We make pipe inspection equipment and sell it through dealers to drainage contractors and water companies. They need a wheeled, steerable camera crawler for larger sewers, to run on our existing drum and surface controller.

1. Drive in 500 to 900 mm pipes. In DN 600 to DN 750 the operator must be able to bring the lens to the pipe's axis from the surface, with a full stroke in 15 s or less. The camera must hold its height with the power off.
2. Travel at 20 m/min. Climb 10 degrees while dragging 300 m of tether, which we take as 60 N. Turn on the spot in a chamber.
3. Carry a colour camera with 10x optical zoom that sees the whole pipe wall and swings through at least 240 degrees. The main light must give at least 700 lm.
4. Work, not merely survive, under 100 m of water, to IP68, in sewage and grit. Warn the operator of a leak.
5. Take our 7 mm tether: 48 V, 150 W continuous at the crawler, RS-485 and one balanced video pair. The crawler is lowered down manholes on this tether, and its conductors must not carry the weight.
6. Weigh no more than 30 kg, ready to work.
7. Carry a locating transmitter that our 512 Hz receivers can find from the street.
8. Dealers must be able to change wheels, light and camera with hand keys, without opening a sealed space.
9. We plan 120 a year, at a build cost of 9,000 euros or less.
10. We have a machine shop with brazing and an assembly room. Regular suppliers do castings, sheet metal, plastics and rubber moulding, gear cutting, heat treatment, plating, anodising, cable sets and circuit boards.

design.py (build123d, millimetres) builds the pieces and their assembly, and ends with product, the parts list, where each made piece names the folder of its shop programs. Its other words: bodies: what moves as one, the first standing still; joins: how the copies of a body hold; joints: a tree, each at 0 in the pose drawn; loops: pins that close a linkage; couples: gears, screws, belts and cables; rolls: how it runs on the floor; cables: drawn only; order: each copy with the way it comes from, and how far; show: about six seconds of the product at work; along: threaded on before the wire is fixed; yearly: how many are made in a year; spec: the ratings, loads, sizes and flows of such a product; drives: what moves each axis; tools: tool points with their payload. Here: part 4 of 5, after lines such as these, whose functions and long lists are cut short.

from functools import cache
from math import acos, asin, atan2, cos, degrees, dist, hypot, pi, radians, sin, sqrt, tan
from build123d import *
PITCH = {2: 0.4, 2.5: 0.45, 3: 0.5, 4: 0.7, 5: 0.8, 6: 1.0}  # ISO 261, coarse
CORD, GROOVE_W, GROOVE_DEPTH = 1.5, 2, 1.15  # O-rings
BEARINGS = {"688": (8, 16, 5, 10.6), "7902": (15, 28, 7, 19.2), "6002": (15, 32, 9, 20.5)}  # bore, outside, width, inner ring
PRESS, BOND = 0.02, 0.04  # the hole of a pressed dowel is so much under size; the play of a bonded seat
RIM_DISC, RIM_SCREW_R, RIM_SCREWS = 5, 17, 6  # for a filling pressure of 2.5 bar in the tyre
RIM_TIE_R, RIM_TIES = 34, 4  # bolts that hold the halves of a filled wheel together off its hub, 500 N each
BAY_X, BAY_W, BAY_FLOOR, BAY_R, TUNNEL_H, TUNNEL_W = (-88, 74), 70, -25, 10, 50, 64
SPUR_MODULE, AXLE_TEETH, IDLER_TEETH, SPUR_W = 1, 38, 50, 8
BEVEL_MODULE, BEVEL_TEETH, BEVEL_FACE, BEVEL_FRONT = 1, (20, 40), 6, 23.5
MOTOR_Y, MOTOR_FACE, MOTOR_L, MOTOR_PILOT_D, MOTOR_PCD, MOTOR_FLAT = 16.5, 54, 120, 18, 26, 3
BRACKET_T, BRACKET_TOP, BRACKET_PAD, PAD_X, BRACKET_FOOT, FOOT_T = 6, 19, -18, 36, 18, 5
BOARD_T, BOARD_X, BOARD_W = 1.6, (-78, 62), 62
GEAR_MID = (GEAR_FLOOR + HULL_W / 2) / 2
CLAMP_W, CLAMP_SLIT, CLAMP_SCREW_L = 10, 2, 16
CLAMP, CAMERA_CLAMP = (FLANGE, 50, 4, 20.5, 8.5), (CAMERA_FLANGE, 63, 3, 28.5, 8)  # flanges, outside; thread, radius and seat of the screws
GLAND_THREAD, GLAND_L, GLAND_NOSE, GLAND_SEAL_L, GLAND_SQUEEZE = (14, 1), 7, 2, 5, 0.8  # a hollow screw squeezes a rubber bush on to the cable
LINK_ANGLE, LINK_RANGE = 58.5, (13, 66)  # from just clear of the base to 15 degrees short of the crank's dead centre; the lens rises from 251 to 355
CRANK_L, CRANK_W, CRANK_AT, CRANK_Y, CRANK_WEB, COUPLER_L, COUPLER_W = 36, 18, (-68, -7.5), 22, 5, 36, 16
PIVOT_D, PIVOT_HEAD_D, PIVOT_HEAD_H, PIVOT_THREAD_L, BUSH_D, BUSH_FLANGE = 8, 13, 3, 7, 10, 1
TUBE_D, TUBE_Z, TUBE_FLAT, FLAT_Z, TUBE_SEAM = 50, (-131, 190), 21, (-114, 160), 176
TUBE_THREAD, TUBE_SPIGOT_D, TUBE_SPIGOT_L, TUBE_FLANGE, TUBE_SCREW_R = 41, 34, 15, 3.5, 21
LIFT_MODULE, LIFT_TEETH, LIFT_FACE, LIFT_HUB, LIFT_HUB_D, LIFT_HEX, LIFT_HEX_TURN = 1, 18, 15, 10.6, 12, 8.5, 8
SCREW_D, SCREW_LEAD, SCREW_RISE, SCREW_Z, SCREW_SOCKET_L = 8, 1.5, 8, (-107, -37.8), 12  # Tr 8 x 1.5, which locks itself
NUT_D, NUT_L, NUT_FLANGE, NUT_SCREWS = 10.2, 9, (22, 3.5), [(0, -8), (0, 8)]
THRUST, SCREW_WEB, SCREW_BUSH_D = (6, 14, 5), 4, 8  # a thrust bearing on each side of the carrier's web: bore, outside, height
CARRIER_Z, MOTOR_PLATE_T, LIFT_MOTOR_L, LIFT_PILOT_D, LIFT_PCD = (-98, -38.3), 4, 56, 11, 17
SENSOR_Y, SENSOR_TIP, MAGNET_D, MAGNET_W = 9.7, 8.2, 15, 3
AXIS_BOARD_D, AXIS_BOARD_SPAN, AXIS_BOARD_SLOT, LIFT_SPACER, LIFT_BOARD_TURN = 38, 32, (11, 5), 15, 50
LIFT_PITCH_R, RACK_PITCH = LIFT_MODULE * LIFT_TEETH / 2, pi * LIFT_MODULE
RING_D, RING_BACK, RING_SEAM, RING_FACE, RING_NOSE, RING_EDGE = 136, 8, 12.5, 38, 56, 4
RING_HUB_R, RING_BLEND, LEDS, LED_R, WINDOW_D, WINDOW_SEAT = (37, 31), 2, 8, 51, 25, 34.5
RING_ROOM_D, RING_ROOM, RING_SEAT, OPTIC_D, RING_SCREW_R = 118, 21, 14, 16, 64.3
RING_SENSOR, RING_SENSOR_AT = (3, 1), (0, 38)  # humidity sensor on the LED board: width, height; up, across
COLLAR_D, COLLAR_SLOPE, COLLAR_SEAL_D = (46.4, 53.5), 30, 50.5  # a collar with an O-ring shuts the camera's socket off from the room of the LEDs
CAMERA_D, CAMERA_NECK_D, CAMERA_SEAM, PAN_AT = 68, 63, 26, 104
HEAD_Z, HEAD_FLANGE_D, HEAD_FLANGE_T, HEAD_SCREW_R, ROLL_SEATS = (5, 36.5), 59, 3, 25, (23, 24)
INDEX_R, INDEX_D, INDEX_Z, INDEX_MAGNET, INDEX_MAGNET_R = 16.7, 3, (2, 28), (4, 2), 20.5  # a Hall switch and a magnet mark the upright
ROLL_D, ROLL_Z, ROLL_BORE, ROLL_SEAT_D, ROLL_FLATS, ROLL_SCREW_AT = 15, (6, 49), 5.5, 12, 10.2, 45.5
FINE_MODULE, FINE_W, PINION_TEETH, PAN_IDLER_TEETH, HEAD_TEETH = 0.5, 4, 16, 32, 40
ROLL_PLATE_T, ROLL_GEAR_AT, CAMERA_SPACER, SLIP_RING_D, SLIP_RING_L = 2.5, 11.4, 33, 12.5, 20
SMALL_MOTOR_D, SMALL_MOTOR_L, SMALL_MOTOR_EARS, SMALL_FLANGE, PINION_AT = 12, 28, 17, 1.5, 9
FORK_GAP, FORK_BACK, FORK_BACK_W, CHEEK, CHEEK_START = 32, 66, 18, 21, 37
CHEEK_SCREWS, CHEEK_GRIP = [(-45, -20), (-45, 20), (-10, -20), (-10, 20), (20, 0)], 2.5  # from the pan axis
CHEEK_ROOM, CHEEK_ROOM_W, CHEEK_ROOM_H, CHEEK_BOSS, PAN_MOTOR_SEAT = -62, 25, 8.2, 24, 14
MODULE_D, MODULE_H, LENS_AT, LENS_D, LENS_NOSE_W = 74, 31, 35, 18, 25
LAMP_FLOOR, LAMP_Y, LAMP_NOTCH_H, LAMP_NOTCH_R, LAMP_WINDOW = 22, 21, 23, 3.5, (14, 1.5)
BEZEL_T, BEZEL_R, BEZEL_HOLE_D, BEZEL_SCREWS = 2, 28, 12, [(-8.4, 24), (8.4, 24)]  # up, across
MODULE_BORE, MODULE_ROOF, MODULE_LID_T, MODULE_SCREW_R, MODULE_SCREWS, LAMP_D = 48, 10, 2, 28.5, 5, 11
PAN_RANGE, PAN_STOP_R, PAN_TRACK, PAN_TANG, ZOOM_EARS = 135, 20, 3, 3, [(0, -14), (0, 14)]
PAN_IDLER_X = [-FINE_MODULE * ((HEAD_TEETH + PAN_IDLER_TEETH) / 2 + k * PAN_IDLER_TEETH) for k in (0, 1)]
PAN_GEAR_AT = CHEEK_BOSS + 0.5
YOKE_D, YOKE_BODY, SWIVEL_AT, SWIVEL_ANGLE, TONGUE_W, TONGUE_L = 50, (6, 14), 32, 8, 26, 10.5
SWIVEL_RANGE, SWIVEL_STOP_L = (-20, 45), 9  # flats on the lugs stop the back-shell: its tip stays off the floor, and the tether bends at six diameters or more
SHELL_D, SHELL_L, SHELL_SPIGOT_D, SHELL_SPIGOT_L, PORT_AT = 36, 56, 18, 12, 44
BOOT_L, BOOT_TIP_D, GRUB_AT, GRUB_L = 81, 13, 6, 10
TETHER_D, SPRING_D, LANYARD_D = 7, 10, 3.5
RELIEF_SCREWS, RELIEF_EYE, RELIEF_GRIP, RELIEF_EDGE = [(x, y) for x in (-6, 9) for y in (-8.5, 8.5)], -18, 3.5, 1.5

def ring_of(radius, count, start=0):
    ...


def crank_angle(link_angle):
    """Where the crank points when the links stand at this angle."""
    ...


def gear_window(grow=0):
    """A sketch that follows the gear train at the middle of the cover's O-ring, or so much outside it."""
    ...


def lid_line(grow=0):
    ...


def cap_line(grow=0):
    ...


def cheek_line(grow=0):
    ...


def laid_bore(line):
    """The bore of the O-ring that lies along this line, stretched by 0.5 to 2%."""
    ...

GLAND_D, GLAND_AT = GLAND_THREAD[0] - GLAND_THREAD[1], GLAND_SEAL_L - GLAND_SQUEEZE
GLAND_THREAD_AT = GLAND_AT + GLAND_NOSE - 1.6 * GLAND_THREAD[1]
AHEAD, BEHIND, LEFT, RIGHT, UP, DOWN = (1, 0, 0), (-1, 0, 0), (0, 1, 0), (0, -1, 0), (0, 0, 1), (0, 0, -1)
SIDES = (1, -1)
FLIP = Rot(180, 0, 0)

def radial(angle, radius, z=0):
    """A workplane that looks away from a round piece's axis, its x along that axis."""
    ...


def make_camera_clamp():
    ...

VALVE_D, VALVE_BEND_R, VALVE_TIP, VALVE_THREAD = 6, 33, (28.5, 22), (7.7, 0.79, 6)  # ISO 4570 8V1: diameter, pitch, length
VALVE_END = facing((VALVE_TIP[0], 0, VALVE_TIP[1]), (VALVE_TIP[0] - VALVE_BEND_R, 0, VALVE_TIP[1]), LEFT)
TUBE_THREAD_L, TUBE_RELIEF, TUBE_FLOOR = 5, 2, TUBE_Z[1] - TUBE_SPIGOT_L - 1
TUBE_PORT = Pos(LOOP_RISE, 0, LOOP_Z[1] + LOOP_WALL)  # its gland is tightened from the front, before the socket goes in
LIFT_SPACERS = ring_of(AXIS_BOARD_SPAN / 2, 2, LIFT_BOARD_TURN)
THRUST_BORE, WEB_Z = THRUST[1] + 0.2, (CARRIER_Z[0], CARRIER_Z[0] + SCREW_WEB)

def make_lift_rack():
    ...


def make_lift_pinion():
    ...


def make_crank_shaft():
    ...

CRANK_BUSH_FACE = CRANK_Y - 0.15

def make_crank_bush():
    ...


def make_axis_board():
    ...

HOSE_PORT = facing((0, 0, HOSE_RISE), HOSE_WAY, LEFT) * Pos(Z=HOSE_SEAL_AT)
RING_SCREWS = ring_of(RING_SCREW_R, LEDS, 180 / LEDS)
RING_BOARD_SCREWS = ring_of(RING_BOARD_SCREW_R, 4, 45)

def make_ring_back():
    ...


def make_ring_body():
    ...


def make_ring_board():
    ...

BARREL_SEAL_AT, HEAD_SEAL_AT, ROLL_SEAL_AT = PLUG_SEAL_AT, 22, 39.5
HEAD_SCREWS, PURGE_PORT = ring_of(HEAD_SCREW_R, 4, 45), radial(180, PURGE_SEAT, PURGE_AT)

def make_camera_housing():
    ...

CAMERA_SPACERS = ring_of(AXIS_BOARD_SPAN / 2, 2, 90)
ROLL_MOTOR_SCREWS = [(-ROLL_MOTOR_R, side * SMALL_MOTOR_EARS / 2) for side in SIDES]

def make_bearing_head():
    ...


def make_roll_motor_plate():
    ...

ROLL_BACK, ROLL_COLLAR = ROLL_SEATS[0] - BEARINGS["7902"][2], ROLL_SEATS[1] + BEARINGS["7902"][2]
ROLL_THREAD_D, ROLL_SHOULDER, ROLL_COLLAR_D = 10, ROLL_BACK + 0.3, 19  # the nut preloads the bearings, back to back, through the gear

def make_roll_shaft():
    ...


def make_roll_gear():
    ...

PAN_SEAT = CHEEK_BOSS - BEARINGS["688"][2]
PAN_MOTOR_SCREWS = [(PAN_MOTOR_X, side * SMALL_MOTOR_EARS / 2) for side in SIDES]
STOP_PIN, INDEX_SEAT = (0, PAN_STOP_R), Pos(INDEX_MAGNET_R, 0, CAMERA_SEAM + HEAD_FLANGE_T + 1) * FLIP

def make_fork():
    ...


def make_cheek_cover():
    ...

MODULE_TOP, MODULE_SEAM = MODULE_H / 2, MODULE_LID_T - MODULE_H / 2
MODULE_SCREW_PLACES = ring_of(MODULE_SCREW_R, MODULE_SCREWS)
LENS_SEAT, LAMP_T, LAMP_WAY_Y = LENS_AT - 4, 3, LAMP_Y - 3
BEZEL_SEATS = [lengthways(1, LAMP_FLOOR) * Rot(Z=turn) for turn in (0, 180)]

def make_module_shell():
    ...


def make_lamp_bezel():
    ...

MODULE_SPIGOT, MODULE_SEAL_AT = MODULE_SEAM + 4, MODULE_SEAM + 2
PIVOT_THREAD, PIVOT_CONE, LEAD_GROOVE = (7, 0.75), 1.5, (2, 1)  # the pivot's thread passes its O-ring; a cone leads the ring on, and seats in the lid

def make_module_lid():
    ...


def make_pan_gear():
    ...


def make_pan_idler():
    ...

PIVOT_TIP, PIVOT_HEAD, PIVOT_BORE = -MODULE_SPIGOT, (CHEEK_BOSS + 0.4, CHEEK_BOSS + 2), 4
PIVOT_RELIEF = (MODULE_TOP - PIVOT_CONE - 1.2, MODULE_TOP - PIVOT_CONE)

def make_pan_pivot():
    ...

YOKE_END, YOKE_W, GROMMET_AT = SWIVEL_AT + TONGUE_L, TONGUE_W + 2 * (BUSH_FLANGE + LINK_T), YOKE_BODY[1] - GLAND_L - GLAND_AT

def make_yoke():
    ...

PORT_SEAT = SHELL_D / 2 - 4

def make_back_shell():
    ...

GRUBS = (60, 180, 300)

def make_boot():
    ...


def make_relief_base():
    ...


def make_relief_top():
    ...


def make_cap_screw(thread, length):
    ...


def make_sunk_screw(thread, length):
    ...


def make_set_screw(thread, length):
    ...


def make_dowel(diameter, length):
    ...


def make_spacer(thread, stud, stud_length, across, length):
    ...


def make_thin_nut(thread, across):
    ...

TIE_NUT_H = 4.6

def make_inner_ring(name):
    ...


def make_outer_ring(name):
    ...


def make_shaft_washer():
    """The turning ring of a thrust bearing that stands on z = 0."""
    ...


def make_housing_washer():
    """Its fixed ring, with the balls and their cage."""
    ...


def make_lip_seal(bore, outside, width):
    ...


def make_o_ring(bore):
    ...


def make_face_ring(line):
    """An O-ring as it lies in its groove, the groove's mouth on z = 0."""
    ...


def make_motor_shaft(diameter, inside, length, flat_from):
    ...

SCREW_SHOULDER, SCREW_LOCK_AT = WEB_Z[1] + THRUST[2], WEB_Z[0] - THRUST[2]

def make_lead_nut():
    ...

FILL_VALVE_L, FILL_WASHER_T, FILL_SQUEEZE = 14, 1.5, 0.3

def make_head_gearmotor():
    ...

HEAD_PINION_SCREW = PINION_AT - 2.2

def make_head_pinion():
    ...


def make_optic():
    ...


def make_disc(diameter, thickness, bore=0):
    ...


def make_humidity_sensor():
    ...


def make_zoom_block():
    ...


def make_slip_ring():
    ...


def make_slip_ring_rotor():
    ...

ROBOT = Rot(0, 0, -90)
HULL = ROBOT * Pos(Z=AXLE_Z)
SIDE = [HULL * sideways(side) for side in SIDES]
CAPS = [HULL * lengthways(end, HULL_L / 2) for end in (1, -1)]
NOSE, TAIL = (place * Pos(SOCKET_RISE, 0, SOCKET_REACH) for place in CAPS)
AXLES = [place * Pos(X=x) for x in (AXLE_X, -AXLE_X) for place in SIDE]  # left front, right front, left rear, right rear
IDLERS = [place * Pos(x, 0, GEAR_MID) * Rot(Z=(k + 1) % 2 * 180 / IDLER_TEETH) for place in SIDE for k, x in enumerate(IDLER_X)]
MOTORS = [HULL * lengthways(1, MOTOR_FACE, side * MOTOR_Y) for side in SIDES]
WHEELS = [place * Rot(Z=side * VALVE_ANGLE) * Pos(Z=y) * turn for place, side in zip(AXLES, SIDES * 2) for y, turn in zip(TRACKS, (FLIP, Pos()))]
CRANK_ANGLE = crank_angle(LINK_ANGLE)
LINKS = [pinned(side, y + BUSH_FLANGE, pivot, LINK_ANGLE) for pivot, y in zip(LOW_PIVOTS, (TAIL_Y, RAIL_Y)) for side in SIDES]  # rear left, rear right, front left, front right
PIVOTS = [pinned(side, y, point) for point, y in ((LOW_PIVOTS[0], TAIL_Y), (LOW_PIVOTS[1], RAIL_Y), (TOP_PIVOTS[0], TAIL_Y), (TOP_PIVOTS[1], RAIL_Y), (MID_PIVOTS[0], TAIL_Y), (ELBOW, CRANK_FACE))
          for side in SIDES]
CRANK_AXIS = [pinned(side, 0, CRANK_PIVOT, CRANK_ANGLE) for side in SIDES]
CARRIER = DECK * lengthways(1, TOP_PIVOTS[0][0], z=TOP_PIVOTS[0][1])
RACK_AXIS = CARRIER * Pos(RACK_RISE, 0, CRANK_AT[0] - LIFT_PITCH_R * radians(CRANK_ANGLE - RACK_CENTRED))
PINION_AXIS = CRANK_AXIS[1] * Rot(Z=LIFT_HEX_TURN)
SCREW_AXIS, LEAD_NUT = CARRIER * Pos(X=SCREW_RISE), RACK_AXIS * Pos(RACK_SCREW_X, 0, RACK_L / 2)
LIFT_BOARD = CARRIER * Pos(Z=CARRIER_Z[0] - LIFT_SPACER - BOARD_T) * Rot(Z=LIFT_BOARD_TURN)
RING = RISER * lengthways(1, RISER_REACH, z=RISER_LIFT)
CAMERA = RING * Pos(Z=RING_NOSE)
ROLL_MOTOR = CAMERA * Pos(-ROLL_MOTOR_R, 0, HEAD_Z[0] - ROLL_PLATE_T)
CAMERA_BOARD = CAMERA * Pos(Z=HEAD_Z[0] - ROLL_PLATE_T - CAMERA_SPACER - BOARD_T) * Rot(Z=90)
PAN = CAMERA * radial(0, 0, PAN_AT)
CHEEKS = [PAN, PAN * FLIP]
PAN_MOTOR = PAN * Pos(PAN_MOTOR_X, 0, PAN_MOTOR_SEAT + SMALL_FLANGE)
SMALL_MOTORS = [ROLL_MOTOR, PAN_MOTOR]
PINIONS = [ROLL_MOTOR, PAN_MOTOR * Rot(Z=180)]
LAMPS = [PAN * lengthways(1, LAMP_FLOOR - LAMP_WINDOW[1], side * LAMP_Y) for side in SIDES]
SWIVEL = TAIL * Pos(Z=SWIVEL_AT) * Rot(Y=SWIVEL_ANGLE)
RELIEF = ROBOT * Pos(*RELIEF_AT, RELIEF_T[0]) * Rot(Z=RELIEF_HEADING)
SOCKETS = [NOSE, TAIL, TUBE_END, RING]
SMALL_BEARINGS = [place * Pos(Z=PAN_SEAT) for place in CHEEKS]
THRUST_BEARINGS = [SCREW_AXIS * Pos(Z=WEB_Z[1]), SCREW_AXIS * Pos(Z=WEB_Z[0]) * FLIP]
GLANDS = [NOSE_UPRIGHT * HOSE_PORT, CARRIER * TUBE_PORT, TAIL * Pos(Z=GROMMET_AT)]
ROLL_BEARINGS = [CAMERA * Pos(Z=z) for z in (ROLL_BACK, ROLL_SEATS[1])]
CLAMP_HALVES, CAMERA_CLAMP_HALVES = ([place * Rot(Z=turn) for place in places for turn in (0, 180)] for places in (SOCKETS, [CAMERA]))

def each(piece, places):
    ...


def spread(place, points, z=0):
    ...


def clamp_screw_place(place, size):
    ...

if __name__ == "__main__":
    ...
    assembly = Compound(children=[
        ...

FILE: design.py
        LEAD_NUT * make_lead_nut(),  # Lead nut-1
        *each(make_cap_screw(3, 8), spread(LEAD_NUT, NUT_SCREWS, NUT_FLANGE[1])),  # Lead nut screw
        RACK_AXIS * make_lift_rack(),  # Lift rack-1
        SCREW_AXIS * Pos(Z=WEB_Z[0] + 0.1) * make_disc(SCREW_BUSH_D + 0.04, SCREW_WEB - 0.2, THRUST[0] + 0.04),  # Lead screw bush-1
        *each(make_shaft_washer(), THRUST_BEARINGS),  # Thrust bearing shaft ring
        *each(make_housing_washer(), THRUST_BEARINGS),  # Thrust bearing housing ring
        SCREW_AXIS * Pos(Z=SCREW_LOCK_AT - THRUST[0] / 2) * make_thin_nut(THRUST[0], 10),  # Thrust nut-1
        *each(make_inner_ring("688"), SMALL_BEARINGS),  # Small bearing inner ring
        *each(make_outer_ring("688"), SMALL_BEARINGS),  # Small bearing outer ring
        PINION_AXIS * make_lift_pinion(),  # Lift pinion-1
        PINION_AXIS * Pos(Z=LIFT_FACE / 2) * make_disc(MAGNET_D, MAGNET_W, LIFT_HUB_D + BOND),  # Encoder magnet-1
        CARRIER * Pos(CRANK_AT[1], SENSOR_Y, CARRIER_Z[0]) * make_disc(3.96, CRANK_AT[0] - SENSOR_TIP - CARRIER_Z[0]),  # Lift encoder-1
        CRANK_AXIS[1] * make_crank_shaft(),  # Crank shaft-1
        *each(make_crank_bush(), CRANK_AXIS),  # Crank bush
        *each(make_o_ring(7.6), [*[place * Pos(Z=CRANK_BUSH_FACE - GROOVE_W / 2) for place in CRANK_AXIS], *[place * Pos(Z=PAN_SEAT - 1.1) for place in CHEEKS]]),  # Shaft O-ring
        *each(make_axis_board(), [LIFT_BOARD, CAMERA_BOARD]),  # Axis board
        *each(make_spacer(2, 2, 4, 4, LIFT_SPACER), [place * FLIP for place in spread(CARRIER, LIFT_SPACERS, CARRIER_Z[0])]),  # Lift board spacer
        *each(make_spacer(2, 2, 6, 4, CAMERA_SPACER), [place * FLIP for place in spread(CAMERA, CAMERA_SPACERS, HEAD_Z[0] - ROLL_PLATE_T)]),  # Camera board spacer
        *each(make_cap_screw(2, 5), [p for place in (LIFT_BOARD * FLIP, CAMERA_BOARD * FLIP) for p in spread(place, ring_of(AXIS_BOARD_SPAN / 2, 2))]),  # Axis board screw
        RING * make_ring_back(),  # Ring back-1
        RING * make_ring_body(),  # Ring body-1
        RING * Pos(Z=RING_SEAM + GROOVE_DEPTH - CORD / 2) * make_o_ring(120.5),  # Ring O-ring-1
        RING * Pos(Z=RING_ROOM + GROOVE_DEPTH - CORD / 2) * make_o_ring(COLLAR_SEAL_D - CORD),  # Collar O-ring-1
        *each(make_sunk_screw(3, 10), spread(RING * Pos(Z=RING_BACK) * FLIP, RING_SCREWS)),  # Ring screw
        RING * Pos(Z=RING_SEAT) * make_ring_board(),  # Ring LED board-1
        RING * Pos(*RING_SENSOR_AT, RING_SEAT + BOARD_T) * make_humidity_sensor(),  # Ring humidity sensor-1
        *each(make_cap_screw(2, 4), spread(RING, RING_BOARD_SCREWS, RING_SEAT + BOARD_T)),  # Ring board screw
        *each(make_optic(), spread(RING, ring_of(LED_R, LEDS))),  # LED optic
        *each(make_disc(WINDOW_D - 0.2, 2), spread(RING, ring_of(LED_R, LEDS), WINDOW_SEAT)),  # Ring window
        *each(make_camera_clamp(), CAMERA_CLAMP_HALVES),  # Camera clamp
        *each(make_cap_screw(CAMERA_CLAMP[2], CLAMP_SCREW_L), [clamp_screw_place(place, CAMERA_CLAMP) for place in CAMERA_CLAMP_HALVES]),  # Camera clamp screw
        CAMERA * make_camera_housing(),  # Camera housing-1
        CAMERA * Pos(Z=BARREL_SEAL_AT) * make_o_ring(43.5),  # Barrel O-ring-1
        CAMERA * make_bearing_head(),  # Bearing head-1
        CAMERA * Pos(Z=HEAD_SEAL_AT) * make_o_ring(38.5),  # Head O-ring-1
        *each(make_sunk_screw(3, 8), spread(CAMERA, HEAD_SCREWS, CAMERA_SEAM + HEAD_FLANGE_T)),  # Head screw
        *each(make_inner_ring("7902"), ROLL_BEARINGS),  # Rotate bearing inner ring
        *each(make_outer_ring("7902"), ROLL_BEARINGS),  # Rotate bearing outer ring
        CAMERA * Pos(Z=ROLL_COLLAR) * make_disc(26.9, 1.5, 22.2),  # Seal backing ring-1
        CAMERA * Pos(Z=HEAD_Z[1] - 4) * make_lip_seal(*BEARINGS["7902"][:2], 4),  # Rotate seal-1
        CAMERA * Pos(INDEX_R, 0, INDEX_Z[0]) * make_disc(INDEX_D - BOND, INDEX_Z[1] - INDEX_Z[0]),  # Index switch-1
        CAMERA * INDEX_SEAT * Pos(Z=-INDEX_MAGNET[1] - 0.5) * make_disc(*INDEX_MAGNET),  # Index magnet-1
        CAMERA * make_roll_shaft(),  # Rotate shaft-1
        CAMERA * Pos(Z=ROLL_SEAL_AT) * make_o_ring(12.5),  # Rotate shaft O-ring-1
        CAMERA * Pos(Z=ROLL_GEAR_AT) * make_roll_gear(),  # Rotate gear-1
        CAMERA * Pos(Z=ROLL_GEAR_AT - 5) * make_thin_nut(ROLL_THREAD_D, 16),  # Rotate nut-1
        CAMERA * Pos(Z=HEAD_Z[0] - ROLL_PLATE_T) * make_roll_motor_plate(),  # Rotate motor plate-1
        CAMERA * Pos(Z=HEAD_Z[0]) * make_slip_ring(),  # Slip ring-1
        CAMERA * Pos(Z=HEAD_Z[0]) * make_slip_ring_rotor(),  # Slip ring rotor-1
        *each(make_head_gearmotor(), SMALL_MOTORS),  # Head gearmotor
        *each(make_motor_shaft(3, 6, PINION_AT + FINE_W, 4), PINIONS),  # Head gearmotor shaft
        *each(make_head_pinion(), PINIONS),  # Head pinion
        *each(make_set_screw(2, 3), [place * radial(0, 4, HEAD_PINION_SCREW) for place in PINIONS]),  # Pinion set screw
        *each(make_cap_screw(2, 4), [place * FLIP for place in spread(CAMERA, ROLL_MOTOR_SCREWS, HEAD_Z[0] - ROLL_PLATE_T - SMALL_FLANGE)]),  # Rotate motor screw
        *each(make_cap_screw(2, 5), spread(PAN, PAN_MOTOR_SCREWS, PAN_MOTOR_SEAT + SMALL_FLANGE)),  # Pan motor screw
        CAMERA * make_fork(),  # Camera fork-1
        CAMERA * radial(0, ROLL_D / 2 + 9, ROLL_SCREW_AT) * make_set_screw(4, 10),  # Fork set screw-1
        *each(make_cheek_cover(), [place * Pos(Z=CHEEK) for place in CHEEKS]),  # Cheek cover
        *each(make_face_ring(cheek_line), [place * Pos(Z=CHEEK) for place in CHEEKS]),  # Cheek O-ring
        *each(make_cap_screw(2.5, 6), [p for place in CHEEKS for p in spread(place, CHEEK_SCREWS, CHEEK + CHEEK_GRIP)]),  # Cheek screw
        *each(make_pan_idler(), [PAN * Pos(X=x) * Rot(Z=(k + 1) % 2 * 180 / PAN_IDLER_TEETH) for k, x in enumerate(PAN_IDLER_X)]),  # Pan idler
        *each(make_dowel(3, 12), [PAN * Pos(x, 0, CHEEK - 4) for x in PAN_IDLER_X]),  # Pan idler pin
        PAN * Pos(*STOP_PIN, CHEEK) * make_sunk_screw(3, 8),  # Pan stop pin-1
        PAN * make_pan_gear(),  # Pan gear-1
        CHEEKS[1] * make_pan_pivot(),  # Pan pivot-1
        PAN * make_module_shell(),  # Module shell-1
        PAN * make_module_lid(),  # Module lid-1
        PAN * Pos(Z=MODULE_SEAL_AT) * make_o_ring(45.5),  # Module O-ring-1
        *each(make_sunk_screw(2, 5), spread(CHEEKS[1], MODULE_SCREW_PLACES, MODULE_TOP)),  # Module screw
        PAN * make_zoom_block(),  # Zoom camera block-1
        *each(make_cap_screw(2.5, 5), spread(CHEEKS[1], ZOOM_EARS, 2.5 - MODULE_ROOF)),  # Zoom block screw
        PAN * radial(0, LENS_SEAT) * make_disc(LENS_D - 0.1, 2),  # Lens window-1
        *each(make_disc(LAMP_D - 0.1, LAMP_T), [place * Pos(Z=-LAMP_T) for place in LAMPS]),  # Head lamp
        *each(make_disc(LAMP_WINDOW[0] - 0.1, LAMP_WINDOW[1]), LAMPS),  # Lamp window
        *each(make_lamp_bezel(), [PAN * seat for seat in BEZEL_SEATS]),  # Lamp bezel
        *each(make_sunk_screw(2, 5), [p for seat in BEZEL_SEATS for p in spread(PAN * seat, BEZEL_SCREWS, BEZEL_T)]),  # Bezel screw
        TAIL * make_yoke(),  # Swivel yoke-1
        GLANDS[2] * make_disc(GLAND_D, GLAND_SEAL_L, TETHER_D),  # Tether grommet-1
        SWIVEL * make_back_shell(),  # Back-shell-1
        *each(make_cap_screw(4, 6), [SWIVEL * radial(angle, PORT_SEAT, PORT_AT) for angle in (90, -90)]),  # Port screw
        SWIVEL * Pos(Z=SHELL_L) * make_boot(),  # Boot-1
        *each(make_set_screw(4, GRUB_L), [SWIVEL * radial(angle, SHELL_D / 2, SHELL_L + GRUB_AT) for angle in GRUBS]),  # Boot grub screw
        RELIEF * FLIP * make_relief_base(),  # Tether clamp base-1
        RELIEF * make_relief_top(),  # Tether clamp top-1
        *each(make_cap_screw(3, 10), spread(RELIEF * FLIP, RELIEF_SCREWS, RELIEF_GRIP)),  # Tether clamp screw
    ])


# ---------------------------------------------------------------- The product

def at(place, x=0, y=0, z=0):
    return [round(v, 3) for v in (place * Pos(x, y, z)).position]


def way(place, direction=UP):
    return [round(b - a, 4) for a, b in zip(place.position, (place * Pos(*direction)).position)]


def some(piece, *numbers):
    return [f"{piece}-{n}" for n in numbers]


def run(piece, first, last=None):
    return some(piece, *(range(first, last + 1) if last else range(1, first + 1)))


def thread(diameter, start, end, male=False, pitch=None):
    return {"male": male, "d": diameter, "pitch": pitch or PITCH[diameter], "from": list(start), "to": list(end)}


def male(diameter, length):
    return [thread(diameter, (0, 0, 0), (0, 0, -length), True)]


def tapped(diameter, points, depth):
    return [thread(diameter, (x, y, 0), (x, y, -depth)) for x, y in points]


def gland_thread(seat):
    return thread(GLAND_THREAD[0], at(seat, z=GLAND_AT + GLAND_L), at(seat, z=GLAND_THREAD_AT), pitch=GLAND_THREAD[1])


STAINLESS, ALLOY = "stainless steel 316", "aluminium 6061-T6"
SHAFT_STEEL, SHAFT_HRC, GEAR_STEEL = "stainless steel 420", 50, "case-hardening steel 16MnCr5"  # 420 comes quenched and tempered; bearing seats and seal tracks get a hard skin by induction
BRIGHT, BLACK, RUBBER = "stainless steel", "black anodised", "black rubber"


def made(folder, material, finish, **more):
    return {"folder": folder, "material": material, "finish": finish, **more}


def bought(name, material=STAINLESS, finish=BRIGHT, **more):
    return {"bought": name, "material": material, "finish": finish, **more}


def seal(name):
    return bought(name, "rubber NBR", RUBBER)


def steel(name, **more):
    return bought(name, "bearing steel 100Cr6", "steel", **more)


DRIVE_MOTOR = "DC gear motor 32 mm, 48 V 50 W, 86:1, 81 rpm, 4.1 N m, with encoder and suppression capacitors"
LIFT_MOTOR_NAME = "DC gear motor 22 mm, 15 V 10 W, 111:1, 76 rpm, 0.8 N m, with encoder and suppression capacitors"
LEAD_SCREW_NAME = "lead screw Tr 8 x 1.5, ends machined, with flanged bronze nut"
HEAD_MOTOR = "DC gear motor 12 mm, 15 V 1.2 W, 1000:1, 15 rpm, 0.28 N m, with slip clutch, encoder and suppression capacitors"
WHEEL_UNIT = "pneumatic knobbly tyre 7 x 1.75 with inner tube and bent valve"
FILL_CAP_NAME = "high-pressure sealing valve cap 8V1, stainless, with nitrile washer, 350 bar"
SLIP_RING_NAME = "capsule slip ring 12.5 mm, 12 ways, 1 A"
PIECES = {
    "Hull": made("hull", ALLOY, BLACK),
    "Lid": made("lid", STAINLESS, BRIGHT),
    "Gear cover": made("gear_cover", STAINLESS, BRIGHT),
    "Front cap": made("front_cap", STAINLESS, BRIGHT),
    "Rear cap": made("rear_cap", STAINLESS, BRIGHT),
    "Front axle": made("front_axle", SHAFT_STEEL, BRIGHT),
    "Rear axle": made("rear_axle", SHAFT_STEEL, BRIGHT),
    "Axle gear": made("axle_gear", "alloy steel 42CrMo4", "blackened steel"),
    "Idler gear": made("idler", "alloy steel 42CrMo4", "blackened steel"),
    "Idler pin": made("idler_pin", SHAFT_STEEL, BRIGHT),
    "Motor bracket": made("motor_bracket", ALLOY, "aluminium"),
    "Tractor board": made("tractor_board", "FR4", "green plastic"),
    "Sonde cover": made("sonde_cover", "acetal (POM)", "#2c2d2f plastic"),
    "C-clamp": made("c_clamp", STAINLESS, BRIGHT),
    "Twin hub": made("twin_hub", STAINLESS, BRIGHT),
    "Rim half": made("rim_half", "PA6-GF30", "black plastic"),
    "Tyre fill": made("tyre_fill", "cast polyurethane", RUBBER),
    "Elevator base": made("base", ALLOY, BLACK),
    "Nose post": made("nose_post", STAINLESS, BRIGHT, threads=[gland_thread(HOSE_PORT)]),
    "Riser post": made("riser_post", STAINLESS, BRIGHT),
    "Post cap": made("post_cap", STAINLESS, BRIGHT),
    "Plug stub": made("plug_stub", STAINLESS, BRIGHT),
    "Socket stub": made("socket_stub", STAINLESS, BRIGHT),
    "Gland screw": made("gland_screw", STAINLESS, BRIGHT, threads=[thread(GLAND_THREAD[0], (0, 0, GLAND_NOSE), (0, 0, GLAND_L), True, GLAND_THREAD[1])]),
    "Link": made("link", "aluminium 7075-T6", BLACK),
    "Side bar": made("side_bar", STAINLESS, BRIGHT),
    "Crank": made("crank", "aluminium 7075-T6", BLACK),
    "Coupler": made("coupler", STAINLESS, BRIGHT),
    "Elevator tube": made("tube", ALLOY, BLACK, threads=[thread(TUBE_THREAD, (0, 0, TUBE_Z[0]), (0, 0, TUBE_Z[0] + TUBE_THREAD_L), pitch=1), gland_thread(TUBE_PORT)]),
    "Tube cap": made("tube_cap", STAINLESS, BRIGHT, threads=[thread(TUBE_THREAD, (0, 0, TUBE_RELIEF), (0, 0, TUBE_THREAD_L + 1.3), True, 1)]),
    "Tube socket": made("tube_socket", STAINLESS, BRIGHT),
    "Lift carrier": made("lift_carrier", ALLOY, "aluminium"),
    "Lift motor plate": made("lift_motor_plate", ALLOY, "aluminium"),
    "Lift rack": made("lift_rack", GEAR_STEEL, "steel"),
    "Lift pinion": made("lift_pinion", GEAR_STEEL, "steel"),
    "Crank shaft": made("crank_shaft", SHAFT_STEEL, BRIGHT),
    "Crank bush": made("crank_bush", "phosphor bronze", "bronze"),
    "Axis board": made("axis_board", "FR4", "green plastic"),
    "Ring back": made("ring_back", STAINLESS, BRIGHT),
    "Ring body": made("ring_body", ALLOY, "aluminium"),
    "Ring LED board": made("ring_board", "FR4", "white plastic"),
    "Camera clamp": made("camera_clamp", STAINLESS, BRIGHT),
    "Camera housing": made("camera_housing", STAINLESS, BRIGHT),
    "Bearing head": made("bearing_head", STAINLESS, BRIGHT),
    "Rotate shaft": made("roll_shaft", SHAFT_STEEL, BRIGHT),
    "Rotate gear": made("roll_gear", "brass C360", "brass"),
    "Rotate motor plate": made("roll_motor_plate", ALLOY, "aluminium"),
    "Camera fork": made("fork", STAINLESS, BRIGHT),
    "Cheek cover": made("cheek_cover", ALLOY, BLACK),
    "Pan idler": made("pan_idler", "phosphor bronze", "bronze"),
    "Pan gear": made("pan_gear", STAINLESS, BRIGHT),
    "Pan pivot": made("pan_pivot", STAINLESS, BRIGHT, threads=[thread(PIVOT_THREAD[0], (0, 0, PIVOT_TIP), (0, 0, PIVOT_RELIEF[0]), True, PIVOT_THREAD[1])]),
    "Module shell": made("module_shell", ALLOY, "aluminium"),
    "Module lid": made("module_lid", ALLOY, "aluminium", threads=[thread(PIVOT_THREAD[0], (0, 0, PIVOT_CONE - MODULE_TOP), (0, 0, MODULE_SPIGOT), pitch=PIVOT_THREAD[1])]),
    "Lamp bezel": made("lamp_bezel", ALLOY, "aluminium"),
    "Swivel yoke": made("yoke", STAINLESS, BRIGHT, threads=[gland_thread(Pos(Z=GROMMET_AT))]),
    "Back-shell": made("back_shell", STAINLESS, BRIGHT),
    "Boot": made("boot", "acetal (POM)", "#2c2d2f plastic"),
    "Tether clamp base": made("relief_base", STAINLESS, BRIGHT),
    "Tether clamp top": made("relief_top", STAINLESS, BRIGHT),
    **{name: bought(size) for name, size in {
        "Lid screw": "ISO10642 M3x8", "Cover screw": "ISO10642 M3x10", "Cap screw": "ISO4762 M4x12", "Board screw": "ISO4762 M3x6", "C-clamp screw": "ISO4762 M4x16", "Hub screw": "ISO4762 M6x16",
        "Tube socket screw": "ISO10642 M3x10", "Axis board screw": "ISO4762 M2x5", "Ring screw": "ISO10642 M3x10", "Ring board screw": "ISO4762 M2x4", "Camera clamp screw": "ISO4762 M3x16",
        "Head screw": "ISO10642 M3x8", "Cheek screw": "ISO4762 M2.5x6", "Module screw": "ISO10642 M2x5", "Bezel screw": "ISO10642 M2x5", "Zoom block screw": "ISO4762 M2.5x5", "Port screw": "ISO4762 M4x6",
        "Tether clamp screw": "ISO4762 M3x10", "Boot grub screw": "ISO4026 M4x10", "Boss screw": "ISO4762 M5x20", "Clocking pin": "ISO2338 2x10",
        "Bevel clip": "DIN6799 12"}.items()},
    **{name: bought(f"{size} with thread lock") for name, size in {
        "Drive motor screw": "ISO10642 M3x10", "Bracket screw": "ISO4762 M4x12", "Sonde screw": "ISO4762 M3x10", "Bar screw": "ISO4762 M5x10", "Motor plate screw": "ISO4762 M3x10",
        "Lift motor screw": "ISO10642 M2x8", "Rotate motor screw": "ISO4762 M2x4", "Pan motor screw": "ISO4762 M2x5", "Lead nut screw": "ISO4762 M3x8", "Thrust nut": "ISO4035 M6",
        "Pan stop pin": "ISO10642 M3x8", "Rotate nut": "ISO4035 M10x0.75"}.items()},  # the fine one is sold as a panel nut
    **{name: bought(f"{size} with thread lock", "alloy steel 42CrMo4", "blackened steel") for name, size in {
        "Pinion set screw": "ISO4026 M2x3", "Fork set screw": "ISO4026 M4x10"}.items()},
    "Pan idler pin": steel("hardened dowel pin ISO 8734 3x12"),
    "Drive pin": bought("coiled spring pin ISO 8748 4x20", "stainless spring steel 301"),
    "Hub lock washer": bought("wedge-lock washer pair for M6, 10.8 x 1.8"),
    "Seal backing ring": bought("aluminium ring DIN 7603 A 22 x 27 x 1.5", "aluminium 1050-H14", "aluminium"),
    "Fill valve": bought("Schrader fill valve 8V1, M5 with bonded seal", threads=[*male(5, 8), thread(VALVE_THREAD[0], (0, 0, FILL_VALVE_L), (0, 0, FILL_VALVE_L - VALVE_THREAD[2]), True, VALVE_THREAD[1])]),
    "Fill cap": bought(FILL_CAP_NAME, threads=[thread(VALVE_THREAD[0], (0, 0, 0), (0, 0, -VALVE_THREAD[2]), pitch=VALVE_THREAD[1])]),
    "Fill cap washer": seal(FILL_CAP_NAME),
    "Test plug": bought("sealing screw M5x8 with bonded seal", threads=male(5, 8)),
    "Rim screw": bought("flanged button screw ISO 7380-2 M5x16, black oxide, thread lock", finish="blackened steel", threads=male(5, 16)),
    "Rim tie screw": bought("flanged button screw ISO 7380-2 M4x16, black oxide, thread lock", finish="blackened steel", threads=male(4, 16)),
    "Rim tie nut": bought("flange nut DIN 6923 M4, black oxide", finish="blackened steel", threads=[thread(4, (0, 0, 0), (0, 0, TIE_NUT_H))]),
    "Crank screw": bought("flanged button screw ISO 7380-2 M4x8, thread lock", threads=male(4, 8)),
    "Base screw": bought("slotted pan screw ISO 1580 M5x30", threads=male(5, 30)),
    "Pivot screw": bought("low head shoulder screw 8 x 6, M6x7, thread lock", threads=male(6, PIVOT_THREAD_L)),
    "Eye bolt": bought("eye bolt M6x8, thread lock", threads=male(6, 8)),
    "Board spacer": bought("hexagon spacer M3x44, male-female", "brass C360", "brass", threads=[*male(3, 6), thread(3, (0, 0, BRACKET_TOP - BAY_FLOOR), (0, 0, BRACKET_TOP - BAY_FLOOR - 9))]),
    "Lift board spacer": bought("hexagon spacer M2x15, male-female", "brass C360", "brass", threads=[*male(2, 4), thread(2, (0, 0, LIFT_SPACER), (0, 0, LIFT_SPACER - 6))]),

    "Camera board spacer": bought("hexagon spacer M2x33, male-female", "brass C360", "brass", threads=[*male(2, 6), thread(2, (0, 0, CAMERA_SPACER), (0, 0, CAMERA_SPACER - 6))]),
    "Gear key": bought("parallel key DIN 6885 B 5x5x8", "alloy steel 42CrMo4", "steel"),
    "Bevel key": bought("parallel key DIN 6885 B 5x5x8", "alloy steel 42CrMo4", "steel"),
    **{f"{name} bearing {ring} ring": steel(size) for ring in ("inner", "outer")
       for name, size in (("Axle", "BEARING 6002"), ("Small", "BEARING 688"), ("Rotate", "angular contact ball bearing 7902, 15 x 28 x 7, 25 degrees"))},
    **{f"Thrust bearing {ring} ring": steel("thrust ball bearing F6-14M, 6 x 14 x 5") for ring in ("shaft", "housing")},
    "Pinion bearing": steel("drawn cup needle bearing HK1015, 10 x 14 x 15"),
    "Lead screw": bought(LEAD_SCREW_NAME, "steel C45", "steel", threads=[thread(THRUST[0], (0, 0, SCREW_Z[0]), (0, 0, SCREW_LOCK_AT + 1.5), True)]),
    "Lead nut": bought(LEAD_SCREW_NAME, "phosphor bronze", "bronze"),
    "Lead screw bush": bought("oil-filled bronze bush 6 x 8 x 3.8", "sintered bronze", "bronze"),
    "Idler bush": bought("oil-filled bronze bush 8 x 12 x 9.6", "sintered bronze", "bronze"),
    "Pivot bush": bought("flanged polymer plain bearing 8 x 10 x 6", "acetal (POM)", "grey plastic"),
    "Blanking plug": bought("ribbed blanking plug for a 10 mm hole, with knurled head", "TPE", RUBBER),
    "Axle seal": seal("rotary lip seal 15 x 21 x 3, pressure type, 10 bar"),
    "Tether grommet": seal("gland sealing bush 7 x 13 x 5"),
    "Hose seal": seal("gland sealing bush 6 x 13 x 5"),
    "Rotate seal": seal("rotary lip seal 15 x 28 x 4, pressure type, 10 bar"),
    **{name: seal(f"ORING {bore}x1.5") for name, bore in {"Plug O-ring": 19.5, "Tube cap O-ring": 36.5, "Tube socket O-ring": 31.5, "Shaft O-ring": 7.6, "Barrel O-ring": 43.5, "Head O-ring": 38.5,
                                                         "Rotate shaft O-ring": 12.5, "Module O-ring": 45.5, "Ring O-ring": 120.5, "Collar O-ring": 49}.items()},
    **{name: seal(f"nitrile O-ring {laid_bore(line)} x 1.5, laid in its groove")
       for name, line in {"Lid O-ring": lid_line, "Cover O-ring": gear_window, "Cap O-ring": cap_line, "Cheek O-ring": cheek_line}.items()},
    "Bevel wheel": bought("bevel gear module 1, 40 teeth, hardened, bore 15 with 5 mm keyway to DIN 6885", "case-hardening steel 16MnCr5", "steel"),
    "Bevel pinion": bought("bevel gear module 1, 20 teeth, hardened, D-bore 6, hub ground to 10", "case-hardening steel 16MnCr5", "steel"),  # a stock gear, finished by its supplier
    "Head pinion": bought("spur gear module 0.5, 16 teeth, with hub, bore 3", threads=[thread(2, (4, 0, HEAD_PINION_SCREW), (1, 0, HEAD_PINION_SCREW))]),
    "Drive gearmotor": bought(DRIVE_MOTOR, "steel C45", "blackened steel", grams=470, threads=tapped(3, ring_of(MOTOR_PCD / 2, 4, 45), 6)),
    "Drive gearmotor shaft": steel(DRIVE_MOTOR, grams=8),
    "Lift gearmotor": bought(LIFT_MOTOR_NAME, "steel C45", "steel", grams=120, threads=tapped(2, ring_of(LIFT_PCD / 2, 3, 60), 4.5)),
    "Lift gearmotor shaft": steel(LIFT_MOTOR_NAME, grams=2),
    "Head gearmotor": bought(HEAD_MOTOR, "steel C45", "steel", grams=18),
    "Head gearmotor shaft": steel(HEAD_MOTOR, grams=1),
    "Encoder magnet": bought("ring magnet 15 x 12 x 3, magnetised across", "sintered steel", "nickel", grams=2),
    "Lift encoder": bought("off-axis magnetic angle encoder 3.3 V, 4 mm barrel", "PBT-GF30", "black plastic", grams=1),
    "Index switch": bought("Hall switch 3.3 V, 3 mm barrel", "PBT-GF30", "black plastic", grams=1),
    "Index magnet": bought("MAGNET 4x2", "sintered steel", "nickel"),
    "Ring humidity sensor": bought("humidity sensor 3.3 V, 3 x 3 x 1", "PBT-GF30", "black plastic"),
    "Slip ring": bought(SLIP_RING_NAME, "PBT-GF30", "black plastic", grams=6),
    "Slip ring rotor": bought(SLIP_RING_NAME, "PBT-GF30", "black plastic", grams=1),
    "Contact plug": bought("connector insert 14 mm, 9 gilt pins, keyed, 60 V 5 A", "PBT-GF30", "black plastic", grams=3),
    "Contact socket": bought("connector insert 14 mm, 9 gilt sockets, keyed, 60 V 5 A", "PBT-GF30", "black plastic", grams=3),
    "Sonde coil": bought("sonde coil 10 mH on a flat ferrite bar, potted with its 10 uF series capacitor, 512 Hz to 33 kHz, 15 V 1.5 W", "copper", "copper", grams=60),
    "Tyre": bought(WHEEL_UNIT, "rubber NR", RUBBER),
    "Inner tube": bought(WHEEL_UNIT, "rubber", RUBBER),
    "Tyre valve": bought(WHEEL_UNIT, "brass C360", "brass", threads=[thread(VALVE_THREAD[0], at(VALVE_END), at(VALVE_END, z=-VALVE_THREAD[2]), True, VALVE_THREAD[1])]),
    "Valve cap": bought("valve cap 8V1", "HDPE", "black plastic", threads=[thread(VALVE_THREAD[0], (0, 0, 0), (0, 0, -VALVE_THREAD[2]), pitch=VALVE_THREAD[1])]),
    "LED optic": bought("LED collimator 16 mm, 40 degrees", "acrylic", "clear"),
    "Ring window": bought("toughened glass disc 24.8 x 2", "glass", "clear"),
    "Lens window": bought("sapphire window 17.9 x 2", "glass", "clear"),
    "Lamp window": bought("toughened glass disc 13.9 x 1.5", "glass", "clear"),
    "Head lamp": bought("white LED module 11 mm, 15 V 3 W 420 lm", ALLOY, "white plastic", grams=1),
    "Zoom camera block": bought("camera block, 10x optical zoom, 700 TV lines, 15 V 2 W, with lamp outputs", "PC", "black plastic", grams=35),
}

CORNERS = ["left front", "right front", "left rear", "right rear"]
HANDS = ["left", "right"]
AXLE_NAMES = run("Front axle", 2) + run("Rear axle", 2)
IDLER_NAMES = [f"{hand} idler {k}" for hand in HANDS for k in (1, 2, 3)]
LINK_NAMES = [f"{hand} {end} link" for end in ("rear", "front") for hand in HANDS]


def tyre_set(n):
    return [f"{piece}-{n}" for piece in ("Tyre", "Inner tube", "Tyre valve", "Valve cap")]


def rim_ties(kind, n):
    return run(f"Rim tie {kind}", RIM_TIES * (n - 1) + 1, RIM_TIES * n)


def bearing(name, *numbers):
    return some(f"{name} bearing inner ring", *numbers) + some(f"{name} bearing outer ring", *numbers)


def thrust_bearing(n):
    return [f"Thrust bearing {ring} ring-{n}" for ring in ("shaft", "housing")]


def wheel_body(n):
    bevel_set = [f"{piece}-{n}" for piece in ("Bevel wheel", "Bevel key", "Bevel clip")] if n < 3 else []
    return [AXLE_NAMES[n - 1], *[f"{piece}-{n}" for piece in ("Axle gear", "Gear key", "Drive pin", "Twin hub", "Hub lock washer", "Hub screw")], *some("Axle bearing inner ring", n, n + 4), *bevel_set,
            *run("Rim half", 4 * n - 3, 4 * n), *run("Rim screw", 2 * RIM_SCREWS * (n - 1) + 1, 2 * RIM_SCREWS * n),
            *[copy for k in (2 * n - 1, 2 * n) for copy in (*tyre_set(k), f"Tyre fill-{k}", *rim_ties("screw", k), *rim_ties("nut", k))]]


def ones(*pieces):
    return [f"{piece}-1" for piece in pieces]


BODIES = {
    "tractor": ["Hull-1"],
    **{f"{corner} wheel": wheel_body(n) for n, corner in enumerate(CORNERS, 1)},
    **{name: [f"Idler gear-{n}", f"Idler bush-{n}"] for n, name in enumerate(IDLER_NAMES, 1)},
    **{f"{hand} motor": [f"Drive gearmotor shaft-{n}", f"Bevel pinion-{n}"] for n, hand in enumerate(HANDS, 1)},
    **{LINK_NAMES[n - 1]: [f"Link-{n}", *some("Pivot bush", n, n + 4, n + 8)] for n in (1, 2)},
    **{LINK_NAMES[n - 1]: [f"Link-{n}", *some("Pivot bush", n, n + 4), f"Blanking plug-{n - 2}"] for n in (3, 4)},
    "carrier": [*ones("Elevator tube", "Tube cap", "Tube cap O-ring", "Collar O-ring", "Tube socket", "Tube socket O-ring", "Lift carrier", "Lift motor plate", "Lift gearmotor", "Lift encoder", "Riser post",
                      "Socket stub", "Ring back", "Ring body", "Ring O-ring", "Ring LED board", "Ring humidity sensor", "Camera housing", "Barrel O-ring", "Bearing head", "Head O-ring", "Rotate seal", "Index switch",
                      "Seal backing ring", "Rotate motor plate", "Slip ring", "Head gearmotor", "Lead screw bush"), "Post cap-2", "Hose seal-2", "Gland screw-2", *run("Test plug", 2),
                "Plug stub-2", *run("Pivot screw", 5, 8), *run("Side bar", 2), *run("Bar screw", 4), *run("Tube socket screw", 4), *run("Camera clamp", 2), *run("Camera clamp screw", 2),
                *run("Motor plate screw", 2), *run("Lift motor screw", 3), *run("Thrust bearing housing ring", 2), *run("Crank bush", 2), *run("Shaft O-ring", 2), *run("Axis board", 2),
                *run("Lift board spacer", 2), *run("Camera board spacer", 2), *run("Axis board screw", 4), *run("Ring screw", LEDS), *run("Ring board screw", 4), *run("LED optic", LEDS),
                *run("Ring window", LEDS), *run("Head screw", 4), *run("Rotate bearing outer ring", 2), *run("Rotate motor screw", 2), *run("Contact socket", 3, 5), *run("Contact plug", 3, 5),
                *run("C-clamp", 5, 8), *run("C-clamp screw", 5, 8), *run("Plug O-ring", 3, 4), *run("Clocking pin", 3, 5)],
    "crank": [*ones("Crank shaft", "Lift pinion", "Encoder magnet"), *run("Crank", 2), *run("Crank screw", 2), *run("Pivot screw", 11, 12)],
    **{f"{hand} coupler": [f"Coupler-{n}", f"Pivot screw-{n + 8}", f"Pivot bush-{n + 10}"] for n, hand in enumerate(HANDS, 1)},
    "rack": [*ones("Lift rack", "Lead nut"), *run("Lead nut screw", 2)],
    "lead screw": [*ones("Lead screw", "Thrust nut", "Lift gearmotor shaft"), *run("Thrust bearing shaft ring", 2)],
    "rotate motor": ones("Head gearmotor shaft", "Head pinion", "Pinion set screw"),
    "fork": [*ones("Camera fork", "Rotate shaft", "Rotate shaft O-ring", "Rotate gear", "Rotate nut", "Slip ring rotor", "Fork set screw", "Pan stop pin", "Index magnet"), "Head gearmotor-2",
             *run("Rotate bearing inner ring", 2), *run("Pan motor screw", 2), *run("Cheek cover", 2), *run("Cheek O-ring", 2), *run("Cheek screw", 10), *run("Pan idler pin", 2),
             *run("Small bearing outer ring", 2), *run("Shaft O-ring", 3, 4)],
    "pan motor": ["Head gearmotor shaft-2", "Head pinion-2", "Pinion set screw-2"],
    **{f"pan idler {n}": [f"Pan idler-{n}"] for n in (1, 2)},
    "camera module": [*ones("Module shell", "Module lid", "Module O-ring", "Pan gear", "Pan pivot", "Zoom camera block", "Lens window"), *run("Module screw", MODULE_SCREWS), *run("Zoom block screw", 2),
                      *run("Head lamp", 2), *run("Lamp window", 2), *run("Lamp bezel", 2), *run("Bezel screw", 4), *run("Small bearing inner ring", 2)],
    "tether end": [*ones("Back-shell", "Boot"), *run("Port screw", 2), *run("Boot grub screw", 3), *run("Pivot screw", 13, 14)],
}


def hinge(name, on, place, axis, moves=None, **more):
    return {"name": name, "type": "hinge", "on": on, "moves": moves or name, "at": at(place), "axis": axis, **more}


ROLLING, RAISING = way(ROBOT, LEFT), way(ROBOT, RIGHT)
CRANK_RANGE = [round(crank_angle(angle) - CRANK_ANGLE, 1) for angle in LINK_RANGE]
RACK_RATIO = -radians(LIFT_PITCH_R)  # mm for a degree of the crank
JOINTS = [
    *[hinge(f"{corner} wheel", "tractor", place * Pos(Z=GEAR_MID), ROLLING) for corner, place in zip(CORNERS, AXLES)],
    *[hinge(name, "tractor", place, ROLLING) for name, place in zip(IDLER_NAMES, IDLERS)],
    *[hinge(f"{hand} motor", "tractor", place, way(place)) for hand, place in zip(HANDS, MOTORS)],
    *[hinge(name, "tractor", place * Pos(Z=2.5), RAISING) for name, place in zip(LINK_NAMES, LINKS)],
    hinge("carrier", LINK_NAMES[0], PIVOTS[4] * Pos(Z=3.5), RAISING),
    hinge("lift", "carrier", CRANK_AXIS[0], RAISING, "crank", range=CRANK_RANGE),
    *[hinge(f"{hand} coupler", "crank", place * Pos(Z=3.5), RAISING) for hand, place in zip(HANDS, PIVOTS[10:])],
    {"name": "rack", "type": "slide", "on": "carrier", "moves": "rack", "at": at(RACK_AXIS), "axis": way(RACK_AXIS), "range": sorted(round(RACK_RATIO * angle, 2) for angle in CRANK_RANGE)},
    hinge("lead screw", "carrier", SCREW_AXIS * Pos(Z=WEB_Z[1]), way(SCREW_AXIS)),
    hinge("camera rotate", "carrier", CAMERA * Pos(Z=ROLL_SEATS[0]), way(CAMERA), "fork"),
    hinge("rotate motor", "carrier", ROLL_MOTOR, way(CAMERA)),
    hinge("camera pan", "fork", PAN, way(PAN), "camera module", range=[-PAN_RANGE, PAN_RANGE]),
    *[hinge(f"pan idler {n}", "fork", PAN * Pos(x, 0, PAN_GEAR_AT), way(PAN)) for n, x in enumerate(PAN_IDLER_X, 1)],
    hinge("pan motor", "fork", PAN_MOTOR, way(PAN)),
    hinge("tether swivel", "tractor", SWIVEL, ROLLING, "tether end", slack=True, range=[angle - SWIVEL_ANGLE for angle in SWIVEL_RANGE]),
]
LOOPS = [{"between": [link, body], "at": at(PIVOTS[k], z=3.5), "axis": RAISING} for link, body, k in (
    (LINK_NAMES[1], "carrier", 5), (LINK_NAMES[2], "carrier", 6), (LINK_NAMES[3], "carrier", 7), (LINK_NAMES[0], "left coupler", 8), (LINK_NAMES[1], "right coupler", 9))]


def couple(follows, drive, ratio, *between):
    return {"follows": follows, "drive": drive, "ratio": ratio, "between": list(between)}


def gear_train(n, hand):
    joints = [f"{hand} front wheel", *IDLER_NAMES[3 * n - 3:3 * n], f"{hand} rear wheel"]
    gears = [f"Axle gear-{n}", *run("Idler gear", 3 * n - 2, 3 * n), f"Axle gear-{n + 2}"]
    teeth = [AXLE_TEETH, *[IDLER_TEETH] * 3, AXLE_TEETH]
    return [couple(f"{hand} motor", joints[0], SIDES[n - 1] * BEVEL_TEETH[1] / BEVEL_TEETH[0], f"Bevel pinion-{n}", f"Bevel wheel-{n}"),
            *[couple(joints[k + 1], joints[k], -teeth[k] / teeth[k + 1], gears[k + 1], gears[k]) for k in range(4)]]


COUPLES = [
    *gear_train(1, "left"), *gear_train(2, "right"),
    couple("rack", "lift", RACK_RATIO, "Lift rack-1", "Lift pinion-1"),
    couple("lead screw", "rack", -360 / SCREW_LEAD, "Lead screw-1", "Lead nut-1") | {"unit": True},
    couple("rotate motor", "camera rotate", -HEAD_TEETH / PINION_TEETH, "Head pinion-1", "Rotate gear-1"),
    couple("pan idler 1", "camera pan", -HEAD_TEETH / PAN_IDLER_TEETH, "Pan idler-1", "Pan gear-1"),
    couple("pan idler 2", "pan idler 1", -1, "Pan idler-2", "Pan idler-1"),
    couple("pan motor", "pan idler 2", -PAN_IDLER_TEETH / PINION_TEETH, "Head pinion-2", "Pan idler-2"),
]


def joined(kind, copies, *partners):
    """Each copy with the partner in its place, the partners taken in turn."""
    return [[copy, partners[k % len(partners)], kind] for k, copy in enumerate(copies)]


SOCKET_BODIES = ones("Front cap", "Rear cap", "Tube socket", "Socket stub", "Ring back")
PLUG_BODIES = ["Plug stub-1", "Swivel yoke-1", "Plug stub-2", "Ring back-1", "Camera housing-1"]
SOCKET_INSERTS, PLUG_INSERTS = ([f"Contact {other if n == 2 else kind}-{n}" for n in range(1, 6)] for kind, other in (("socket", "plug"), ("plug", "socket")))
COVER_NAMES = run("Gear cover", 2)
JOINS = [
    *joined("press", run("Idler pin", 6), "Hull-1"),
    *joined("press", run("Axle seal", 8), *COVER_NAMES),
    *joined("press", run("Axle bearing inner ring", 8) + run("Drive pin", 4), *AXLE_NAMES),  # the outer rings slide into hull and cover, so no force goes through the balls
    *joined("press", run("Idler bush", 6), *run("Idler gear", 6)),
    *joined("snap", run("Bevel clip", 2), *AXLE_NAMES),
    *joined("press", run("Tyre", 8), *some("Rim half", *range(2, 17, 2))),  # the fill, cured under pressure, holds the beads against the flanges
    *joined("glue", run("Tyre valve", 8), *run("Inner tube", 8)),  # vulcanised in
    *joined("glue", run("Tyre fill", 8), *run("Inner tube", 8)),  # two-part polyurethane, pumped in through the valve at 2.5 bar and cured in place
    *joined("press", run("Pinion bearing", 2), "Motor bracket-1"),
    *joined("glue", run("Bevel pinion", 2), *run("Drive gearmotor shaft", 2)),  # retaining compound; the flat carries the torque
    *joined("glue", ["Sonde coil-1"], "Lid-1"),
    *[[f"C-clamp-{2 * n - k}", bodies[n - 1], "clamp"] for bodies in (SOCKET_BODIES, PLUG_BODIES) for n in (1, 2, 3, 4) for k in (1, 0)],
    *[[half, body, "clamp"] for half in run("Camera clamp", 2) for body in ones("Ring body", "Camera housing")],
    *joined("glue", SOCKET_INSERTS, *SOCKET_BODIES), *joined("glue", PLUG_INSERTS, *PLUG_BODIES),  # potted in epoxy
    *joined("glue", run("Clocking pin", 5), *PLUG_BODIES),
    *joined("braze", [*run("Plug stub", 2), "Socket stub-1"], "Nose post-1", "Riser post-1", "Riser post-1"),  # nickel braze, in a vacuum furnace; a jig holds each by its pin hole
    *joined("glue", run("Post cap", 2), "Nose post-1", "Riser post-1"),  # once the leads are in, each post is potted solid with epoxy and its cap set in it
    *joined("press", run("Pivot bush", 14), *run("Link", 4) * 2, *run("Link", 2), *run("Coupler", 2), "Swivel yoke-1", "Swivel yoke-1"),
    *joined("press", run("Blanking plug", 2), *run("Link", 3, 4)),
    *joined("glue", run("Crank bush", 2), "Elevator tube-1"),  # anaerobic sealant, which a puller breaks
    *joined("press", ["Lead screw bush-1"], "Lift carrier-1"),
    *joined("glue", ["Thrust nut-1"], "Lead screw-1"),  # set until the thrust bearings have no play, and held there by thread lock
    *joined("glue", run("Small bearing outer ring", 2), "Camera fork-1"),  # retaining compound; the inner rings slide, so no force goes through the balls
    *joined("glue", ones("Encoder magnet", "Lift encoder", "Slip ring", "Slip ring rotor", "Pan gear"), *ones("Lift pinion", "Lift carrier", "Rotate motor plate", "Rotate shaft", "Module shell")),  # retaining compound
    *joined("glue", ones("Index switch", "Index magnet"), "Bearing head-1", "Camera fork-1"),  # potted in epoxy
    *joined("glue", ["Pan pivot-1"], "Module lid-1"),  # thread sealant
    *joined("glue", run("LED optic", LEDS) + run("Ring window", LEDS), "Ring body-1"),
    *joined("glue", ["Ring humidity sensor-1"], "Ring LED board-1"),  # soldered
    *joined("glue", ["Lens window-1", *run("Head lamp", 2), *run("Lamp window", 2)], "Module shell-1"),
    *joined("press", [*run("Rotate bearing outer ring", 2), "Rotate seal-1"], "Bearing head-1"),
    *joined("press", run("Rotate bearing inner ring", 2), "Rotate shaft-1"),
    *joined("press", run("Pan idler pin", 2), "Camera fork-1"),
]


def put(copies, place=ROBOT, direction=UP, travel=30):
    return {"put": [copies] if isinstance(copies, str) else copies, "from": way(place, direction), "travel": travel}


def feed(copies, place, *moves):
    return {"put": [copies] if isinstance(copies, str) else copies, "path": [way(place, move) for move in moves]}


def start(copies):
    return {"put": [copies] if isinstance(copies, str) else copies}


def group(name, *steps):
    return {"group": name, "steps": list(steps)}


def plug_steps(n):
    """The insert, O-ring and pin of an accessory plug."""
    return [put(copy, SOCKETS[n - 1], DOWN, 25) for copy in (f"Clocking pin-{n}", f"Plug O-ring-{n}", PLUG_INSERTS[n - 1])]


def clamp_steps(clamp, halves, first=1):
    return [put(f"{piece}-{n}", place, LEFT, 45) for piece in (clamp, f"{clamp} screw") for n, place in enumerate(halves, first)]


def plug_in(n, name):
    return [put(f"@{name}", SOCKETS[n - 1], UP, 40), *clamp_steps("C-clamp", CLAMP_HALVES[2 * n - 2:2 * n], 2 * n - 1)]


def gland_steps(n, bush, travel=30):
    return [put(copy, GLANDS[n - 1], UP, travel) for copy in (bush, f"Gland screw-{n}")]


def axle_steps(n):
    place = AXLES[n - 1]
    steps = [start(AXLE_NAMES[n - 1]), put(f"Gear key-{n}", place, AHEAD, 10), put(f"Axle gear-{n}", place, DOWN, 40), put(bearing("Axle", n), place, DOWN), put(bearing("Axle", n + 4), place, UP, 45)]
    return [group(f"axle {n}", *steps, *[put(f"Bevel key-{n}", place, AHEAD, 10)] * (n < 3)), put(f"@axle {n}", place, UP, 50)]


def side_steps(n):
    place, idlers = SIDE[n - 1], range(3 * n - 2, 3 * n + 1)
    return [put(some("Idler pin", *idlers), place), *axle_steps(n), *axle_steps(n + 2),
            *[step for k in idlers for step in (group(f"idler {k}", start(f"Idler gear-{k}"), put(f"Idler bush-{k}", place)), put(f"@idler {k}", place))],
            put(f"Cover O-ring-{n}", place, UP, 45), put(f"Gear cover-{n}", place, UP, 45),
            put(run("Cover screw", 12 * n - 11, 12 * n), place), put(some("Axle seal", n, n + 2), place, UP, 40), put(some("Axle seal", n + 4, n + 6), place, UP, 40),
            put(f"Drive pin-{n}", place, AHEAD), put(f"Drive pin-{n + 2}", place, BEHIND),
            feed(f"Bevel wheel-{n}", place, (0, 0, -MOTOR_Y - 10), (70, 0, 0)), put(f"Bevel clip-{n}", place, AHEAD, 55)]


def wheel_steps(n):
    steps = [start(f"Twin hub-{n}")]
    for k in (2 * n - 1, 2 * n):
        place = WHEELS[k - 1]
        steps += [group(f"wheel {k}", start(f"Rim half-{2 * k - 1}"), put(tyre_set(k)[:3], place, UP, 70), put(f"Rim half-{2 * k}", place, UP, 50), put(rim_ties("screw", k), place, UP, 40),
                        put(rim_ties("nut", k), place, DOWN), {"put": [f"Tyre fill-{k}"], "in_place": "poured"}, put(f"Valve cap-{k}", place * VALVE_END)),
                  put(f"@wheel {k}", place, UP, 60), put(run("Rim screw", RIM_SCREWS * (k - 1) + 1, RIM_SCREWS * k), place, UP, 40)]
    return [group(f"twin wheel {n}", *steps), put(f"@twin wheel {n}", AXLES[n - 1], UP, 50), *[put(f"{piece}-{n}", AXLES[n - 1], UP, 90) for piece in ("Hub lock washer", "Hub screw")]]


def linkage_steps(n):
    place = SIDE[n - 1]
    return [put(f"Crank-{n}", place), put(f"Crank screw-{n}", place),
            group(f"coupler {n}", start(f"Coupler-{n}"), put(f"Pivot bush-{n + 10}", place, DOWN)), put(f"@coupler {n}", place), put(f"Pivot screw-{n + 10}", place),
            put(f"Side bar-{n}", place), put(run("Bar screw", 2 * n - 1, 2 * n), place),
            group(f"front link {n}", start(f"Link-{n + 2}"), put(some("Pivot bush", n + 2, n + 6), place, DOWN), put(f"Blanking plug-{n}", place)), put(f"@front link {n}", place),
            put(f"Pivot screw-{n + 6}", place),
            group(f"rear link {n}", start(f"Link-{n}"), put(some("Pivot bush", n, n + 4, n + 8), place, DOWN)), put(f"@rear link {n}", place), put(some("Pivot screw", n + 4, n + 8), place)]


def head_motor_steps(n):
    return [put(f"Head pinion-{n}", PINIONS[n - 1], UP, 15), put(f"Pinion set screw-{n}", PINIONS[n - 1], AHEAD, 10)]


ORDER = [
    start("Hull-1"), *side_steps(1), *side_steps(2),
    group("drive motors", start("Motor bracket-1"), put(run("Pinion bearing", 2), MOTORS[0]),
          *[step for n, place in enumerate(MOTORS, 1) for step in (put([f"Drive gearmotor-{n}", f"Drive gearmotor shaft-{n}"], place, DOWN), put(run("Drive motor screw", 4 * n - 3, 4 * n), place),
                                                                    put(f"Bevel pinion-{n}", place))]),
    feed("@drive motors", HULL, (-10, 0, 0), (0, 0, 80)), put(run("Bracket screw", 3), travel=80), put(run("Board spacer", 2), travel=80), put("Tractor board-1"), put(run("Board screw", 4)),
    *[step for n, place in enumerate(CAPS, 1) for step in (group(f"end cap {n}", start(SOCKET_BODIES[n - 1]), put(SOCKET_INSERTS[n - 1], place)), put(f"Cap O-ring-{n}", place), put(f"@end cap {n}", place),
                                                           put(run("Cap screw", 6 * n - 5, 6 * n), place))],
    group("lid", start("Lid-1"), put("Sonde coil-1")), put("Lid O-ring-1"), put("@lid"), put(run("Lid screw", 6)), put("Sonde cover-1"), put(run("Sonde screw", 2)),
    put("Fill valve-1", CAPS[1]), put(ones("Fill cap", "Fill cap washer"), CAPS[1]), put(run("Eye bolt", 2), CAPS[1]),
    group("nose plug", start("Nose post-1"), put("Plug stub-1", NOSE, DOWN), *gland_steps(1, "Hose seal-1"), put("Post cap-1", ROBOT, DOWN), *plug_steps(1)), *plug_in(1, "nose plug"),
